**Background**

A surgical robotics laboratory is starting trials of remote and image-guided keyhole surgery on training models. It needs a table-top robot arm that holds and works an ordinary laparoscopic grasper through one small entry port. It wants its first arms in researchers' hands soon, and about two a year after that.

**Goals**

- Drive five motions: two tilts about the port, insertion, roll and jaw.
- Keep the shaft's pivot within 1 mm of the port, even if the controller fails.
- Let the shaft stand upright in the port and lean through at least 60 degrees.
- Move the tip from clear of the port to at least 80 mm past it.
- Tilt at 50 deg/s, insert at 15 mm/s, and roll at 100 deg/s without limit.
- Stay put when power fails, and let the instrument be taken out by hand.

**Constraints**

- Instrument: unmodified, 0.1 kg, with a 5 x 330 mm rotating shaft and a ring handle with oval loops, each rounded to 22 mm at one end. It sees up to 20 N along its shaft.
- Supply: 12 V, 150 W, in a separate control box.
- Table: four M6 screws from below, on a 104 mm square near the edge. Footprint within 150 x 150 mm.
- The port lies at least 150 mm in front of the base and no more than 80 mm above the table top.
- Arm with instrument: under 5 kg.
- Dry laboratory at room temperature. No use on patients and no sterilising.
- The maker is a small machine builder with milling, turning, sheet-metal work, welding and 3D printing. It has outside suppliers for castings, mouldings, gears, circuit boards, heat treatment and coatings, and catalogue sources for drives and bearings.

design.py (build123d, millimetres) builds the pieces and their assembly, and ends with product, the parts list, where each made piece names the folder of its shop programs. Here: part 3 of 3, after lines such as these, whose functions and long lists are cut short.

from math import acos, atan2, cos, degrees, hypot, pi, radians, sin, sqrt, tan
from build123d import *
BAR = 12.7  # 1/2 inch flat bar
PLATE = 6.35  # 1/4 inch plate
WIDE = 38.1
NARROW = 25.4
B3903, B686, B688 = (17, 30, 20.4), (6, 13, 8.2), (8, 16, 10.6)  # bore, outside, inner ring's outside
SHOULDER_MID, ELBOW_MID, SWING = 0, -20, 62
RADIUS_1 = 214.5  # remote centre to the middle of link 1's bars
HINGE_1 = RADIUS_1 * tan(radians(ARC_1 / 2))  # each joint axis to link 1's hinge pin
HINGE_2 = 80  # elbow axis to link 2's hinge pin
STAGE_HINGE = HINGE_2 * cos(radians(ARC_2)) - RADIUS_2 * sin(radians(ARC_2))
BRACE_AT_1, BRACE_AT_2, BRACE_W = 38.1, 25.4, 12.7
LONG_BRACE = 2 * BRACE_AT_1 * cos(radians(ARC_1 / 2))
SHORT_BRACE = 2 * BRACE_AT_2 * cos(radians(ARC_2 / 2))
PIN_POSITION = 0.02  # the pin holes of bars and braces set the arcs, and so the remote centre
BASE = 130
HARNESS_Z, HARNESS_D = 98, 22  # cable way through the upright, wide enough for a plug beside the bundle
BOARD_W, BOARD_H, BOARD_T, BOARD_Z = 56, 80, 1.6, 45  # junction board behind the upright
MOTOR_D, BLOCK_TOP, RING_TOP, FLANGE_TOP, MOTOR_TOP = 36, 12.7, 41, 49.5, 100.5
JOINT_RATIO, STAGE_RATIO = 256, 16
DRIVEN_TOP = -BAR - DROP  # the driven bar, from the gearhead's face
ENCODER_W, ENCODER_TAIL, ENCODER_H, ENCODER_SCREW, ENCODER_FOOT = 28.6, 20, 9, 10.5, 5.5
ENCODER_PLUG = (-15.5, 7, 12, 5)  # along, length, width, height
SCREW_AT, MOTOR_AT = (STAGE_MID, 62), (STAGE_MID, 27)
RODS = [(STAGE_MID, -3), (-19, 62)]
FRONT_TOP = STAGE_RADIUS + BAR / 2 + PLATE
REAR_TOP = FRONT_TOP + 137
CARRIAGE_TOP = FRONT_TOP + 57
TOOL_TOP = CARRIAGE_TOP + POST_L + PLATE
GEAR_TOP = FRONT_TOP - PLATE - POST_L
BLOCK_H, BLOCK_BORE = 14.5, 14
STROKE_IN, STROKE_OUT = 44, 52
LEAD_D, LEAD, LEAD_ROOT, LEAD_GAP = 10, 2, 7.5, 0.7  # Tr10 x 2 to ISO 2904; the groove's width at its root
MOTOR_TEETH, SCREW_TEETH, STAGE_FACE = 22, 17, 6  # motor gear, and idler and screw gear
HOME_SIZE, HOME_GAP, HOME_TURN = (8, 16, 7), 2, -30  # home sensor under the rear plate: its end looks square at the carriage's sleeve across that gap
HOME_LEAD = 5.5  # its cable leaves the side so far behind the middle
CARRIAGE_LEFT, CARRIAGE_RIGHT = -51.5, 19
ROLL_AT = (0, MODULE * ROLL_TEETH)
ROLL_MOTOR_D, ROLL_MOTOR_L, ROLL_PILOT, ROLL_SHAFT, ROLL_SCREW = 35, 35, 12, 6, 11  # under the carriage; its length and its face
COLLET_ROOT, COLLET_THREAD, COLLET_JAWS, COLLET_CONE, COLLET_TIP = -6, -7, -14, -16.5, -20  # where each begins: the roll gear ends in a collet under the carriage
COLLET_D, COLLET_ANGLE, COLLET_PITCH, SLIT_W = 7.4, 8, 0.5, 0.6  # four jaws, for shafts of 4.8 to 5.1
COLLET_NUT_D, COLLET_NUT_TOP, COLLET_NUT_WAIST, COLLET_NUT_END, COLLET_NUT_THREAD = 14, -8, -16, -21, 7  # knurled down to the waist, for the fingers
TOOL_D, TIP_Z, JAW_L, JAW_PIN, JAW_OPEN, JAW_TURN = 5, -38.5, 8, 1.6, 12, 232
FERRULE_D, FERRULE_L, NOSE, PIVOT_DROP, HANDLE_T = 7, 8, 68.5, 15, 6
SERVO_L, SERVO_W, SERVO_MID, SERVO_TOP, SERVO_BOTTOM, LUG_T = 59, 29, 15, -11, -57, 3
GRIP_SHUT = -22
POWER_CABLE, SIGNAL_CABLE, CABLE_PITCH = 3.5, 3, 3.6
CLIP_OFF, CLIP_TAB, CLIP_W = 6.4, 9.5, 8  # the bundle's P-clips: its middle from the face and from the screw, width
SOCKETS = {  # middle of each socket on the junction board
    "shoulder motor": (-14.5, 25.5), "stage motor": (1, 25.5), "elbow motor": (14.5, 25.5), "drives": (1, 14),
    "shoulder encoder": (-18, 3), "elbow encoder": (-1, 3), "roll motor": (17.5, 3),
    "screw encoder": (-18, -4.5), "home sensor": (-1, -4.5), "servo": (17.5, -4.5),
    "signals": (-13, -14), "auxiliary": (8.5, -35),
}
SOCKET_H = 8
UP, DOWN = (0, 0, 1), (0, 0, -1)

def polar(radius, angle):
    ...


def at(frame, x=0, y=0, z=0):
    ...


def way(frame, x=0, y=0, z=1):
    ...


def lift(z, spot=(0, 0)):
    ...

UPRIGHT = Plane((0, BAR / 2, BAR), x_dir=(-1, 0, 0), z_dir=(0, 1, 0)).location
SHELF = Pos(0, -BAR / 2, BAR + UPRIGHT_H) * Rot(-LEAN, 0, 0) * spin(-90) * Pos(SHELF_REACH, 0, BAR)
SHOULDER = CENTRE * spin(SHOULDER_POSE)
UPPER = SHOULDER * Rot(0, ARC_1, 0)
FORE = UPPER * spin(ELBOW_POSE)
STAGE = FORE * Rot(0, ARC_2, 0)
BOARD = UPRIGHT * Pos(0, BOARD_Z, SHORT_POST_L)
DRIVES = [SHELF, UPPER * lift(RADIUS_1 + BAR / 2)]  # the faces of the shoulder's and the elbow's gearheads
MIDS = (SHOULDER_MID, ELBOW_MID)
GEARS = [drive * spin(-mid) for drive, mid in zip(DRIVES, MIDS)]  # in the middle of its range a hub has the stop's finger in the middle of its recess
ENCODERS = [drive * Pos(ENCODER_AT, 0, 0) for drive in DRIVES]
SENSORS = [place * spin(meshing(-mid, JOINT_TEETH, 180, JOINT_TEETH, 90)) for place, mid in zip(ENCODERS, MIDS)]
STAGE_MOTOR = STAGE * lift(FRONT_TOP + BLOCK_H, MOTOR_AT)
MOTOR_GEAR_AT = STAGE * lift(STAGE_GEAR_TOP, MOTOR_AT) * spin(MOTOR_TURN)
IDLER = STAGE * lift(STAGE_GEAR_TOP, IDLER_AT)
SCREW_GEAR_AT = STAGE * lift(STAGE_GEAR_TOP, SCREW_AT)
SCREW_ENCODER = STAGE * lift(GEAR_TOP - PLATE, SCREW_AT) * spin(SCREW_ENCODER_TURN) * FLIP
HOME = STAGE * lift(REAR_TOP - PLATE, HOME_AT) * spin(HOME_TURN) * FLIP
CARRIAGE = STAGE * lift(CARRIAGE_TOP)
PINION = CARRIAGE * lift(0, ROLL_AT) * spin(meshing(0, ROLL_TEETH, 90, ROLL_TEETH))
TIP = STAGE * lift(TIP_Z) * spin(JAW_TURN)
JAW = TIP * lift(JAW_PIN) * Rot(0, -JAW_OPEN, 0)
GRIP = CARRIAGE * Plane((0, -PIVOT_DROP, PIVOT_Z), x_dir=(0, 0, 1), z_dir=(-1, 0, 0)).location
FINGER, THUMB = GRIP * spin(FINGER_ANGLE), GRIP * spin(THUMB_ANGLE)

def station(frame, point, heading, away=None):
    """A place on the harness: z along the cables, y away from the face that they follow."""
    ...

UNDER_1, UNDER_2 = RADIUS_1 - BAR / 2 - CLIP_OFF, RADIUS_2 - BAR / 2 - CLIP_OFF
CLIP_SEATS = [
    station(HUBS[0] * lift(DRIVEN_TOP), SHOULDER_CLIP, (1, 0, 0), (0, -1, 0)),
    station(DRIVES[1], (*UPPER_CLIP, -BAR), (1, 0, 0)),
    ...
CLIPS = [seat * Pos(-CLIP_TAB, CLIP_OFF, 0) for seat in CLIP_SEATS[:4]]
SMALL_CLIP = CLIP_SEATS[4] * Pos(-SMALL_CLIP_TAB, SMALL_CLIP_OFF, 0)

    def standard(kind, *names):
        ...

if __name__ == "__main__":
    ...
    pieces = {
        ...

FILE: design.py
        **standard("ISO2338 4x30", "Gear plate dowel", "Tool plate dowel"),
        **standard("ISO4762 M5x16", "Stand screw"),
        **standard("ISO4762 M4x12", "Stop screw"),
        **standard("ISO4762 M4x16", "Hub screw"),
        **standard("ISO4762 M4x18", "Stage screw"),
        **standard("ISO4762 M3x6", "Servo screw"),
        **standard("ISO4762 M3x8", "Roll motor screw", "Rod foot screw", "Leg screw", "Clip screw"),
        **standard("ISO4762 M3x10", "Encoder screw"),
        **standard("ISO4762 M3x14", "Idler screw"),
        **standard("ISO4762 M3x16", "Gearhead screw", "Board screw"),
        **standard("ISO4762 M3x20", "Short post screw"),
        **standard("ISO4762 M3x25", "Block screw"),
        **standard("ISO4762 M3x30", "Post screw"),
        **standard("ISO10642 M4x16", "Cap screw"),
        **standard("ISO10642 M3x8", "Far rod screw"),
        **standard("ISO7045 M2x10", "Sensor screw"),
        **standard("ISO7045 M2x4", "Horn screw"),
        **standard("ISO4026 M2x2.5", "Code disc screw"),
        **standard("ISO4026 M3x4", "Rod screw", "Set screw"),
        **standard("ISO4026 M3x6", "Roll set screw"),
        **standard("ISO4026 M4x5", "Motor gear screw"),
        **standard("ISO4026 M4x16", "Thumb peg screw"),
        **standard("ISO4026 M4x25", "Finger peg screw"),
        **standard("CLINCH M4", "Peg nut"),
    }
    for name, male, z0, z1 in (("Roll gear", True, COLLET_JAWS, COLLET_THREAD), ("Collet nut", False, COLLET_NUT_TOP, COLLET_NUT_TOP - COLLET_NUT_THREAD)):
        pieces[name]["threads"] = [{"male": male, "d": B688[0], "pitch": COLLET_PITCH, "from": [0, 0, z0], "to": [0, 0, z1]}]

    def copies(name, first, last=None):
        return [f"{name}-{k}" for k in range(first, (last or first) + 1)]

    def ones(*names):
        return [f"{name}-1" for name in names]

    def of(joint, *kinds):
        """The copies that belong to the shoulder (0) or the elbow (1); a kind is a name or (name, copies a joint)."""
        kinds = [(kind, 1) if isinstance(kind, str) else kind for kind in kinds]
        return [copy for name, count in kinds for copy in copies(name, joint * count + 1, (joint + 1) * count)]

    def housing(j):
        return of(j, "Gearhead block", ("Gearhead pin", 2), "Gearhead ring", "Gearhead flange", "Motor can", "Motor brake")

    def standing(j):
        return housing(j) + of(j, ("Gearhead screw", 4), "Joint bearing outer", "Stop plate", ("Stop dowel", 2), "Stop screw", ("Small bearing outer", 2), "Encoder", "Encoder plug", ("Encoder screw", 2))

    def turning(j):
        return of(j, "Gearhead output", "Thrust ring", "Joint bearing inner", "Key", "Hub gear", ("Hub screw", 4), ("Spacer ring", 3), ("End disc", 2), "End cap", "Cap screw")

    def sensing(j):
        return of(j, "Encoder shaft", "Encoder gear", "Set screw", "Encoder rotor", "Code disc screw", ("Small bearing inner", 2))

    stage_housing = ones("Stage gearhead block", "Stage gearhead ring", "Stage gearhead flange", "Stage motor can") + copies("Stage gearhead pin", 1, 2)
    bodies = {
        "stand": ones("Base plate", "Upright", "Shelf") + standing(0),
        "shoulder rotor": ["Motor rotor-1"],
        "shoulder sensor": sensing(0),
        "link 1": turning(0) + standing(1) + ones("Shoulder bar", "Upper bar") + copies("Long pin", 1, 3) + copies("Long brace", 1, 2) + copies("Cable clip", 1, 2) + copies("Clip screw", 1, 2),
        "elbow rotor": ["Motor rotor-2"],
        "elbow sensor": sensing(1),
        "link 2": [
            *turning(1), *stage_housing, *copies("Short pin", 1, 3), *copies("Short brace", 1, 2), *copies("Stage screw", 1, 2), *copies("Block screw", 1, 4),
            *ones("Fore bar", "Stage bar", "Front plate", "Motor block", "Idler stud", "Idler screw", "Gear plate", "Short post screw", "Screw encoder", "Screw encoder plug"),
            *ones("Home sensor", "Stage dowel", "Near rod", "Far rod", "Rod foot screw", "Far rod screw", "Rear plate", "End bush"), *copies("Small bearing outer", 5, 6), *copies("Post", 1, 2), "Short post-5",
            *copies("Block dowel", 1, 2), *copies("Gear plate dowel", 1, 2), *copies("Buffer", 1, 2), *copies("Sensor screw", 1, 2),
            *copies("Post screw", 1, 2), *copies("Encoder screw", 5, 6), *copies("Rod screw", 1, 2), *copies("Cable clip", 3, 4), *copies("Clip screw", 3, 4),
        ],
        "stage rotor": ["Stage motor rotor-1"],
        "motor gear": ones("Stage gearhead output", "Motor gear", "Motor gear screw"),
        "idler": ["Idler gear-1"],
        "lead screw": [*ones("Lead screw", "Screw gear", "Cross pin", "Screw encoder rotor"), "Code disc screw-3", *copies("Small bearing inner", 5, 6)],
        "carriage": [
            *ones("Carriage plate", "Short bush", "Long bush", "Lead nut", "Tool plate", "Roll motor"), *copies("Post", 3, 5), *copies("Post screw", 3, 5),
            *copies("Ball bushing", 1, 2), *copies("Tool plate dowel", 1, 2), *copies("Roll bearing outer", 1, 2), *copies("Roll motor screw", 1, 2), "Small clip-1", "Clip screw-5",
            *ones("Instrument handle", "Servo plate", "Servo", "Finger peg", "Peg cap", "Peg nut", "Finger peg screw"), *copies("Leg screw", 1, 2), *copies("Servo screw", 1, 4),
        ],
        "pinion": ones("Roll pinion", "Roll motor shaft", "Roll set screw"),
        "instrument": ones("Roll gear", "Collet nut", "Instrument shaft") + copies("Roll bearing inner", 1, 2),
        "lever": [*ones("Instrument lever", "Servo horn", "Grip arm", "Thumb peg", "Thumb peg screw"), "Peg cap-2", "Peg nut-2", *copies("Horn screw", 1, 4)],
        "jaw": ["Instrument jaw-1"],
    }

    def joined(kind, holder, *held):
        return [[copy, holder, kind] for copy in held]

    joins = joined("press", "Upright-1", *copies("Stand dowel", 1, 4)) + joined("snap", "Upright-1", "Harness bush-1")
    for j, bar in enumerate(ones("Shelf", "Upper bar")):
        joins += joined("press", bar, *of(j, "Joint bearing outer", ("Small bearing outer", 2), ("Stop dowel", 2)))
    for pin, strap, bar in (("Long pin", "Long brace", "Upper bar-1"), ("Short pin", "Short brace", "Stage bar-1")):
        joins += joined("press", bar, f"{pin}-1") + [join for k in (1, 2) for join in joined("press", f"{strap}-{k}", *copies(pin, 2, 3))]
    joins += joined("press", "Stage bar-1", "Stage dowel-1") + joined("press", "Motor block-1", *copies("Block dowel", 1, 2)) + joined("press", "Screw gear-1", "Cross pin-1")
    joins += joined("press", "Front plate-1", "Small bearing outer-5") + joined("press", "Gear plate-1", "Small bearing outer-6", *copies("Gear plate dowel", 1, 2))
    joins += joined("press", "Rear plate-1", "End bush-1") + joined("glue", "Front plate-1", "Buffer-1") + joined("press", "End bush-1", "Buffer-2")
    joins += joined("press", "Carriage plate-1", *ones("Short bush", "Long bush", "Lead nut", "Roll bearing outer"), *copies("Tool plate dowel", 1, 2))
    joins += joined("press", "Tool plate-1", "Roll bearing outer-2") + joined("glue", "Long bush-1", *copies("Ball bushing", 1, 2)) + joined("clamp", "Roll gear-1", "Instrument shaft-1")
    for k, (holder, held) in enumerate((ones("Servo plate", "Finger peg"), ones("Grip arm", "Thumb peg")), 1):
        joins += joined("press", holder, f"Peg nut-{k}") + joined("glue", holder, held)

    def hinge(name, body, moves, frame, axis=UP, **more):
        return {"name": name, "type": "hinge", "on": body, "moves": moves, "at": at(frame), "axis": way(frame, *axis), **more}

    # The drives carry the whole arm, and the brakes hold it without power; there are no counterweights.
    # The controller keeps shoulder and elbow 2 degrees short of their stops. Handle and servo stand still on the carriage, and the shaft rolls without end
    joints = [
        hinge("shoulder", "stand", "link 1", DRIVES[0] * lift(-BAR / 2), range=[SHOULDER_MID - SWING, SHOULDER_MID + SWING]),
        hinge("elbow", "link 1", "link 2", DRIVES[1] * lift(-BAR / 2), range=[ELBOW_MID - SWING, ELBOW_MID + SWING]),
        {"name": "insertion", "type": "slide", "on": "link 2", "moves": "carriage", "at": at(CARRIAGE, *RODS[1]), "axis": way(STAGE, *DOWN), "range": [-STROKE_OUT, STROKE_IN]},
        hinge("roll", "carriage", "instrument", CARRIAGE),
        hinge("grip", "carriage", "lever", GRIP, range=[GRIP_SHUT, 4]),
        hinge("jaw", "instrument", "jaw", JAW, (0, -1, 0)),
        hinge("shoulder rotor", "stand", "shoulder rotor", DRIVES[0] * lift(FLANGE_TOP)),
        hinge("shoulder sensor", "stand", "shoulder sensor", ENCODERS[0] * lift(-BAR / 2)),
        hinge("elbow rotor", "link 1", "elbow rotor", DRIVES[1] * lift(FLANGE_TOP)),
        hinge("elbow sensor", "link 1", "elbow sensor", ENCODERS[1] * lift(-BAR / 2)),
        hinge("lead screw", "link 2", "lead screw", STAGE * lift(FRONT_TOP, SCREW_AT)),
        hinge("idler", "link 2", "idler", IDLER),
        hinge("motor gear", "link 2", "motor gear", STAGE_MOTOR),
        hinge("stage rotor", "link 2", "stage rotor", STAGE_MOTOR * lift(FLANGE_TOP)),
        hinge("pinion", "carriage", "pinion", PINION * lift(-PLATE)),
    ]
    couples = [
        *[{"follows": f"{name} rotor", "drive": name, "ratio": JOINT_RATIO, "between": of(j, "Motor rotor", "Gearhead output"), "unit": True} for j, name in enumerate(("shoulder", "elbow"))],
        *[{"follows": f"{name} sensor", "drive": name, "ratio": -1, "between": of(j, "Encoder gear", "Hub gear")} for j, name in enumerate(("shoulder", "elbow"))],
        {"follows": "lead screw", "drive": "insertion", "ratio": 360 / LEAD, "between": ones("Lead screw", "Lead nut"), "unit": True},
        {"follows": "idler", "drive": "lead screw", "ratio": -1, "between": ones("Idler gear", "Screw gear")},
        {"follows": "motor gear", "drive": "idler", "ratio": -SCREW_TEETH / MOTOR_TEETH, "between": ones("Motor gear", "Idler gear")},
        {"follows": "stage rotor", "drive": "motor gear", "ratio": STAGE_RATIO, "between": ones("Stage motor rotor", "Stage gearhead output"), "unit": True},
        {"follows": "pinion", "drive": "roll", "ratio": -1, "between": ones("Roll pinion", "Roll gear")},
        {"follows": "jaw", "drive": "grip", "ratio": -JAW_OPEN / GRIP_SHUT, "cable": True},
    ]

    def put(what, frame, heading=UP, travel=40):
        return {"put": [what] if isinstance(what, str) else what, "from": way(frame, *heading), "travel": travel}

    def bearing(kind, k, frame, heading=UP):
        return put([f"{kind} bearing outer-{k}", f"{kind} bearing inner-{k}"], frame, heading, 20)

    def drive_steps(j):
        frame = DRIVES[j]
        return [
            bearing("Joint", j + 1, frame),
            *[bearing("Small", 2 * j + k, frame) for k in (1, 2)],
            put(of(j, ("Stop dowel", 2)), frame, DOWN, 15),
            put(of(j, "Stop plate"), frame, DOWN, 15),
            put(of(j, "Stop screw"), frame, DOWN, 20),
            put(of(j, "Encoder shaft"), frame),
            put(of(j, "Encoder", "Encoder rotor", "Encoder plug"), frame),
            put(of(j, ("Encoder screw", 2)), frame),
            put(of(j, "Code disc screw"), frame, (1, 0, 0), 15),
            {"group": f"gearmotor {j + 1}", "steps": [{"put": housing(j) + of(j, "Motor rotor", "Gearhead output")}, put(of(j, "Thrust ring"), frame, DOWN, 60), put(of(j, "Key"), GEARS[j], (1, 0, 0), 8)]},
            put(f"@gearmotor {j + 1}", frame, UP, 70),
            put(of(j, ("Gearhead screw", 4)), frame, DOWN),
            put(of(j, "Encoder gear"), frame, DOWN),
            put(of(j, "Set screw"), SENSORS[j], (1, 0, 0), 20),
            put(of(j, "Hub gear"), frame, DOWN, 60),
        ]

    def closing_steps(j, link):
        stack = of(j, ("Spacer ring", 3), ("End disc", 2), "End cap", "Cap screw")
        return [put(link, DRIVES[j], DOWN), put(of(j, ("Hub screw", 4)), DRIVES[j], DOWN), *[put(copy, DRIVES[j], DOWN, 25) for copy in stack]]

    def link_steps(frame, first, second, pin, strap):
        side = (0, 1, 0)
        return [{"put": [first]}, put(second, frame, side), put(f"{pin}-1", frame, side, 55), put(copies(pin, 2, 3), frame, side, 55), put(f"{strap}-1", frame, (0, -1, 0), 15), put(f"{strap}-2", frame, side, 15)]

    WORLD = Location()
    # Screws in metal take medium threadlocker, but for those in the plastic encoders, the collet nut and the pegs' nuts; gears, rods, lead screw and the collet's cone and thread are greased, and its bore stays dry.
    order = [
        {"put": ["Upright-1"]},
        put(copies("Stand dowel", 1, 2), WORLD, DOWN, 15),
        put(copies("Stand dowel", 3, 4), WORLD, UP, 15),
        put("Harness bush-1", BOARD, UP, 20),
        put(copies("Short post", 1, 4), BOARD, UP, 15),
        put("Junction board-1", BOARD, UP, 20),

        put(copies("Board screw", 1, 4), BOARD, UP, 20),
        put("Base plate-1", WORLD, DOWN, 15),
        put(copies("Stand screw", 1, 2), WORLD, DOWN, 25),
        put("Shelf-1", WORLD, UP, 15),
        put(copies("Stand screw", 3, 4), WORLD, UP, 25),
        *drive_steps(0),
        {"group": "link 1", "steps": link_steps(SHOULDER, "Shoulder bar-1", "Upper bar-1", "Long pin", "Long brace")},
        *closing_steps(0, "@link 1"),
        *drive_steps(1),
        {"group": "link 2", "steps": link_steps(FORE, "Fore bar-1", "Stage bar-1", "Short pin", "Short brace")},
        *closing_steps(1, "@link 2"),
        put("Stage dowel-1", STAGE, UP, 15),
        {"group": "stage", "steps": [
            {"put": ["Front plate-1"]},
            bearing("Small", 5, STAGE, DOWN),
            put("Buffer-1", STAGE),
            {"group": "motor block", "steps": [{"put": ["Motor block-1"]}, put(copies("Block dowel", 1, 2), STAGE, DOWN, 15)]},
            put("@motor block", STAGE),
            put(stage_housing + ones("Stage motor rotor", "Stage gearhead output"), STAGE, UP, 50),
            put(copies("Block screw", 1, 4), STAGE, DOWN),
            put("Motor gear-1", STAGE, DOWN),
            put("Motor gear screw-1", MOTOR_GEAR_AT, (1, 0, 0), 20),
            *[put(copy, STAGE, DOWN) for copy in ones("Idler gear", "Idler stud", "Idler screw")],
        ]},
        put("@stage", STAGE),
        put("Near rod-1", STAGE, UP, 140),
        put([*copies("Stage screw", 1, 2), "Rod foot screw-1"], STAGE, DOWN),
        {"group": "carriage", "steps": [
            {"put": ["Carriage plate-1"]},
            put(ones("Short bush", "Long bush"), STAGE, UP, 50),
            put("Ball bushing-1", STAGE, DOWN, 25),
            put("Ball bushing-2", STAGE, UP, 25),
            put(copies("Tool plate dowel", 1, 2), STAGE, UP, 15),
            # The nut is pressed in alone, and the screw is then run into it
            put(ones("Lead nut", "Lead screw"), STAGE, UP, 110),
            bearing("Roll", 1, STAGE),
            put(ones("Roll motor", "Roll motor shaft"), STAGE, DOWN),
            put(copies("Roll motor screw", 1, 2), STAGE),
            put("Roll pinion-1", STAGE),
            put("Roll set screw-1", PINION, (1, 0, 0), 20),
            put("Roll gear-1", STAGE),
            put("Collet nut-1", STAGE, DOWN, 20),
            put(copies("Post", 3, 5), STAGE),
            {"group": "tool plate", "steps": [{"put": ["Tool plate-1"]}, bearing("Roll", 2, STAGE, DOWN)]},
            put("@tool plate", STAGE),
            put(copies("Post screw", 3, 5), STAGE, DOWN),
        ]},
        put("@carriage", STAGE, UP, 200),
        put("Screw gear-1", STAGE, DOWN, 50),
        put("Cross pin-1", SCREW_GEAR_AT, (0, 1, 0), 25),
        put([*copies("Post", 1, 2), "Short post-5"], STAGE, DOWN),
        {"group": "gear plate", "steps": [{"put": ["Gear plate-1"]}, bearing("Small", 6, STAGE), put(copies("Gear plate dowel", 1, 2), STAGE, UP, 15)]},
        put("@gear plate", STAGE, DOWN, 40),
        put([*copies("Post screw", 1, 2), "Short post screw-1"], STAGE, DOWN),
        put("Far rod-1", STAGE, UP, 180),
        put("Far rod screw-1", STAGE, DOWN, 20),
        put(ones("Screw encoder", "Screw encoder rotor", "Screw encoder plug"), STAGE, DOWN, 20),
        put(copies("Encoder screw", 5, 6), STAGE, DOWN, 20),
        put("Code disc screw-3", SCREW_ENCODER, (1, 0, 0), 15),
        {"group": "rear plate", "steps": [
            {"put": ["Rear plate-1"]},
            put("End bush-1", STAGE, DOWN, 15),
            put("Buffer-2", STAGE, DOWN, 15),
            put("Home sensor-1", STAGE, DOWN, 15),
            put(copies("Sensor screw", 1, 2), STAGE, DOWN, 15),
        ]},
        put("@rear plate", STAGE, UP, 35),
        put(copies("Rod screw", 1, 2), STAGE, (1, 0, 0), 25),
        {"group": "grip drive", "steps": [
            {"put": ["Servo plate-1"]},
            put("Peg nut-1", GRIP, DOWN, 10),
            put("Finger peg-1", GRIP, UP, 10),
            put(ones("Servo", "Servo horn"), GRIP, DOWN, 20),
            put(copies("Servo screw", 1, 4), GRIP, DOWN, 50),
            {"group": "grip arm", "steps": [{"put": ["Grip arm-1"]}, put("Peg nut-2", GRIP, DOWN, 10), put("Thumb peg-1", GRIP, UP, 10)]},
            put("@grip arm", GRIP, UP, 10),
            put(copies("Horn screw", 1, 4), GRIP, UP, 10),
        ]},
        put("@grip drive", GRIP, DOWN, 20),
        put(copies("Leg screw", 1, 2), GRIP, DOWN, 20),
        # The instrument goes in and comes out with or without power: the collet nut, tightened to 1.5 N m, and the two caps hold it. Its jaws are set upright at roll 0.
        put(ones("Instrument shaft", "Instrument jaw", "Instrument handle", "Instrument lever"), STAGE, UP, 340),
        *[{"group": f"cap {k}", "steps": [{"put": [f"Peg cap-{k}"]}, put(stud, GRIP, DOWN, 30)]} for k, stud in enumerate(ones("Finger peg screw", "Thumb peg screw"), 1)],
        *[put(f"@cap {k}", GRIP, UP, 30) for k in (1, 2)],
        # The cables are laid now, and each clip is closed round them; the grommet comes out again to go round the bundle
        *[put(copy, seat, (0, 1, 0), 15) for pair, seat in zip(zip([*copies("Cable clip", 1, 4), "Small clip-1"], copies("Clip screw", 1, 5)), CLIP_SEATS) for copy in pair],
    ]

    def point(body, frame, spot, heading):
        return [body, at(frame, *spot), way(frame, *heading)]

    def in_bundle(k):
        """One cable in the middle and six round it."""
        return polar(CABLE_PITCH, 60 * k) if k else (0, 0)

    def lane(k, stations):
        return [point(body, place, (*in_bundle(k), 0), UP) for body, place in stations]

    def plugged(name, k):
        """From a socket in an arch to cable k's place in the harness bush."""
        socket, (across, aside) = Vector(*SOCKETS[name], BOARD_T + SOCKET_H), in_bundle(k)
        span = Vector(aside, HARNESS_Z - BOARD_Z + across, socket.Z) - socket
        return [point("stand", BOARD, socket, UP), point("stand", BOARD, socket + span / 2 + (0, 0, span.length / 2), span)]

    LEFT, BAR_MID = (0, -1, 0), DRIVEN_TOP - BAR / 2
    to_link_1 = [
        ("stand", station(UPRIGHT, (0, HARNESS_Z, 16), DOWN, (1, 0, 0))),
        ("stand", station(UPRIGHT, (0, HARNESS_Z, -BAR - 3), DOWN, (1, 0, 0))),
        ("stand", station(SHELF, (-118, -31, BAR_MID - 13), (0.25, -1, -0.25), (-1, -1, 0))),
        ("stand", station(SHELF, (-84, -55, BAR_MID - 17), (0.85, 0.5, 0.1), LEFT)),
        ("link 1", station(SHOULDER, (-26, -36, RADIUS_1 - CLIP_TAB), (0.8, 0.6, 0.1), LEFT)),
        ("link 1", CLIPS[0]),
        ("link 1", station(SHOULDER, (45, -19, UNDER_1 - 1), (1, 0.3, 0), (0, -1, -1))),
        ("link 1", station(SHOULDER, (98, -4, UNDER_1), (1, 0, 0))),
        ("link 1", CLIPS[1]),
    ]
    to_link_2 = [
        ("link 1", station(UPPER, (-74, -16, UNDER_1 - 20), (0.45, -0.45, -0.75))),
        ("link 1", station(UPPER, (-44, -29, UNDER_2 - 26), (0.8, 0.55, -0.25))),
        ("link 2", station(FORE, (15, 17, UNDER_2 - 12), (1, -0.25, 0.45))),
        ("link 2", CLIPS[2]),
        ("link 2", CLIPS[3]),
    ]
    under_gears = GEAR_TOP - PLATE - CLIP_OFF
    plug_top = (ENCODER_PLUG[0], 0, ENCODER_H - 3 + ENCODER_PLUG[3])

    def lead_out(body, drive, angle):
        """Where a motor's cable enters its can, near the back."""
        return point(body, drive, (*polar(MOTOR_D / 2, angle), MOTOR_TOP - 6), (*polar(-0.7, angle), 1))

    def cable(d, *points):
        return {"d": d, "finish": "black rubber", "through": [*points]}

    def arm_cable(d, name, k, *points):
        return cable(d, *plugged(name, k), *lane(k, to_link_1), *points)

    def stage_cable(d, name, k, *points):
        return arm_cable(d, name, k, *lane(k, to_link_2), *points)

    def shelf_cable(d, name, side, *points):
        x, y = SOCKETS[name]
        return cable(
            d, point("stand", BOARD, (x, y, BOARD_T + SOCKET_H), UP), point("stand", BOARD, (x, y + 22, 26), (0, 1, 0)), point("stand", BOARD, (x, 80, 4), (0, 1, -0.3)),
            point("stand", SHELF, (-100, side, 4), (1, 0, 0)), *points,
        )

    # Supply: the control box (left out) holds a 12 V 150 W supply, four H-bridge servo drives, the controller, the stop button and its relay.
    #   Auxiliary rail, 12 V 1.4 A, on J12, through fuse F1. Always live: diode D1 and converter U1, which gives 5 V to the encoders and the home sensor.
    #   From F1 it goes back to the box (J12.5) and through two more contacts of the stop relay, to the servo (J12.6) and to the brakes (J12.7).
    #   Shoulder and elbow motors: drives 1 and 2, 2.2 A rated, limited to 4 A, J3 and J4, pairs of 0.5 mm2.
    #   Their brakes, 0.25 A each, with flyback diode D3: the controller's brake output, a second pair in each motor's cable. They close without power, with 15 N m at the joint.
    #   Stage motor: drive 3, 0.6 A rated, limited to 1.1 A (120 N), J5, a pair of 0.5 mm2. The lead screw locks itself.
    #   Roll motor, 0.3 A rated, limited to 0.7 A, and its absolute encoder: drive 4 and the controller's SSI port, J8, six cores.
    #   Shoulder and elbow encoders: the controller's SPI port, J6 and J7, six shielded cores. Screw encoder: counter 3, J9, four cores.
    #   Home sensor, sought by withdrawing: a controller input with pull-up R2, J10, three cores.
    #   Servo, 5 V 1.5 A at stall, from fuse F2, diode D4 and its own converter U2: the controller's pulse output with pull-down R3, J11, three cores of 0.25 mm2.
    #   All signals reach the box through J2. No two sockets are alike.
    cables = [
        shelf_cable(POWER_CABLE, "shoulder motor", -3, point("stand", SHELF, (-70, -7, 24), (0.5, -0.1, 0.85)), point("stand", SHELF, (-34, -4, FLANGE_TOP + 10), (0.7, 0.1, 0.7)), lead_out("stand", SHELF, 180)),
        shelf_cable(SIGNAL_CABLE, "shoulder encoder", 3, point("stand", ENCODERS[0], (-45, 4, 16), (0.4, 0, 1)), point("stand", ENCODERS[0], (-29, 2, 27), (1, -0.2, 0)), point("stand", ENCODERS[0], plug_top, DOWN)),
        arm_cable(
            POWER_CABLE, "elbow motor", 6, point("link 1", DRIVES[1], (-62, -24, -BAR - 3), (0.7, -0.3, 0.5)), point("link 1", DRIVES[1], (-46, -24, 12), (0, 0.1, 1)),
            point("link 1", DRIVES[1], (-25, -16, FLANGE_TOP), (0.3, 0.15, 1)), lead_out("link 1", DRIVES[1], 212),
        ),
        arm_cable(
            SIGNAL_CABLE, "elbow encoder", 5, point("link 1", DRIVES[1], (-70, -23, -BAR - 3), (0.6, -0.4, 0.6)), point("link 1", DRIVES[1], (-60, -24, 10), (0.2, 0.1, 1)),
            point("link 1", ENCODERS[1], (-16, -11, 24), (0, 1, 0)), point("link 1", ENCODERS[1], plug_top, DOWN),
        ),
        stage_cable(
            POWER_CABLE, "stage motor", 3, point("link 2", STAGE, (-24, 28, under_gears), (0.6, 0.8, 0)), point("link 2", STAGE, (-16.8, 43, GEAR_TOP + 4), UP),
            point("link 2", STAGE, (-16.8, 43, FRONT_TOP + BLOCK_H + FLANGE_TOP + 8), UP), lead_out("link 2", STAGE_MOTOR, 40),
        ),
        stage_cable(
            SIGNAL_CABLE, "screw encoder", 2, point("link 2", STAGE, (-28, 22, under_gears - 11), (0.4, 0.5, -0.8)), point("link 2", STAGE, (-28, 38, under_gears - 18), (0, 1, 0.15)),
            point("link 2", SCREW_ENCODER, plug_top, DOWN),
        ),
        stage_cable(
            SIGNAL_CABLE, "home sensor", 4, point("link 2", STAGE, (-22, 22, under_gears), (0.6, 0.8, 0)), point("link 2", STAGE, (-16.8, 38, GEAR_TOP + 4), UP),
            point("link 2", STAGE, (-16.8, 38, REAR_TOP - 32), UP), point("link 2", HOME, (HOME_SIZE[0] / 2, HOME_LEAD, HOME_SIZE[2] / 2), (-1, 0, -1)),
        ),
        stage_cable(
            SIGNAL_CABLE, "roll motor", 1, point("link 2", STAGE, (-15, 26, under_gears - 12), (0.6, 0.6, -0.5)), point("carriage", STAGE, (4, 68, under_gears - 10), (0.1, 0.85, 0.5)),
            point("carriage", STAGE, (6, 68, CARRIAGE_TOP - 55), (0, -0.2, 1)), point("carriage", CARRIAGE * lift(-PLATE, ROLL_AT), (0, ROLL_MOTOR_D / 2, 5 - ROLL_MOTOR_L), LEFT),
        ),
        stage_cable(
            SIGNAL_CABLE, "servo", 0, point("link 2", STAGE, (-12, 22, under_gears - 8), (0.7, 0.5, -0.5)), point("carriage", STAGE, (14, 64, under_gears - 8), (0.3, 0.8, 0.5)),
            point("carriage", STAGE, (CARRIAGE_RIGHT + 5, 56, CARRIAGE_TOP - 45), (0, -0.3, 1)), point("carriage", SMALL_CLIP, (0, 0, 0), UP),
            point("carriage", STAGE, (44, 34, TOOL_TOP + 20), (0.6, -0.5, 0.6)),
            point("carriage", FINGER, (0, -SERVO_W / 2, SERVO_BOTTOM + 7), (0, 1, 0)),
        ),
        {"d": 0.8, "finish": "steel", "through": [point("lever", GRIP, (-8, PIVOT_DROP, 1), (-1, 0, 0)), point("carriage", GRIP, (-NOSE, PIVOT_DROP, 0), (-1, 0, 0)), point("instrument", TIP, (0, 0, 8), DOWN), point("jaw", JAW, (0.5, 0, 0.9), DOWN)]},
    ]

    def pin_holes(xs, y, z):
        return {"features": [{"at": [x, y, z], "position": PIN_POSITION} for x in xs]}

    tolerances = {
        "Long brace": pin_holes((-LONG_BRACE / 2, LONG_BRACE / 2), 0, 0),
        "Short brace": pin_holes((-SHORT_BRACE / 2, SHORT_BRACE / 2), 0, 0),
        "Shoulder bar": pin_holes((HINGE_1, HINGE_1 - BRACE_AT_1), -WIDE / 4, -BAR / 2),
        "Upper bar": pin_holes((-HINGE_1, BRACE_AT_1 - HINGE_1), WIDE / 4, -BAR / 2),
        "Fore bar": pin_holes((HINGE_2, HINGE_2 - BRACE_AT_2), -NARROW / 4, -BAR / 2),
        "Stage bar": pin_holes((STAGE_HINGE, STAGE_HINGE + BRACE_AT_2), NARROW / 4, -BAR / 2),
    }

    product = {
        "name": "Five-axis laparoscopic robot with a remote centre",
        "yearly": 2,
        "pieces": pieces,
        "bodies": bodies,
        "joins": joins,
        "joints": joints,
        "stops": [
            *[{"joint": name, "at": MIDS[j] + side * SWING, "between": of(j, "Hub gear", "Stop plate")} for j, name in enumerate(("shoulder", "elbow")) for side in (-1, 1)],
            {"joint": "insertion", "at": STROKE_IN, "between": ["Lead nut-1", "Buffer-1"]},
            {"joint": "insertion", "at": -STROKE_OUT, "between": ["Lead nut-1", "Buffer-2"]},
        ],
        "couples": couples,
        "drives": [
            # 14 mN m an ampere, 7750 rpm; the 256:1 gearhead passes 65%, the 16:1 gearhead with its gears 70%, the lead screw 30%.
            {"joint": "shoulder", "by": ["Motor can-1", "Motor rotor-1"], "rated": 5, "peak": 9.3, "speed": 83, "brake": True},
            {"joint": "elbow", "by": ["Motor can-2", "Motor rotor-2"], "rated": 5, "peak": 9.3, "speed": 112, "brake": True},
            {"joint": "insertion", "by": ones("Stage motor can", "Stage motor rotor"), "rated": 60, "peak": 120, "speed": 19},
            {"joint": "roll", "by": ones("Roll motor", "Roll motor shaft"), "rated": 0.4, "peak": 0.8, "speed": 120},
            {"joint": "grip", "by": ones("Servo", "Servo horn"), "rated": 0.4, "peak": 1.1, "speed": 120},
        ],
        "tools": [{"on": "Instrument shaft-1", "at": at(TIP, z=-JAW_L), "payload_kg": 0.1}],
        "cables": cables,
        "tolerances": tolerances,
        "order": order,
        "show": [
            {"move": {"insertion": -48}, "seconds": 1},
            {"move": {"shoulder": 25, "elbow": -40}, "seconds": 1.4},
            {"move": {"insertion": 20, "roll": 150}, "seconds": 1.3},
            {"move": {"grip": GRIP_SHUT}, "seconds": 0.4},
            {"move": {"shoulder": -40, "elbow": 25, "insertion": -10, "roll": -30}, "seconds": 1.6},
            {"move": {"shoulder": 0, "elbow": 0, "insertion": 0, "roll": 0, "grip": 0}, "seconds": 1.2},
        ],
        "stands": False,
        "mounted": ["Base plate-1"],
        "edge": [0, -1, BASE / 2 + 5],
        "spec": {
            "grams": 3800,
            "volts": 12,
            "watts": 150,
            "loads": [{"on": "Roll gear-1", "newtons": 20, "way": way(STAGE), "at": at(CARRIAGE)}],
        },
    }
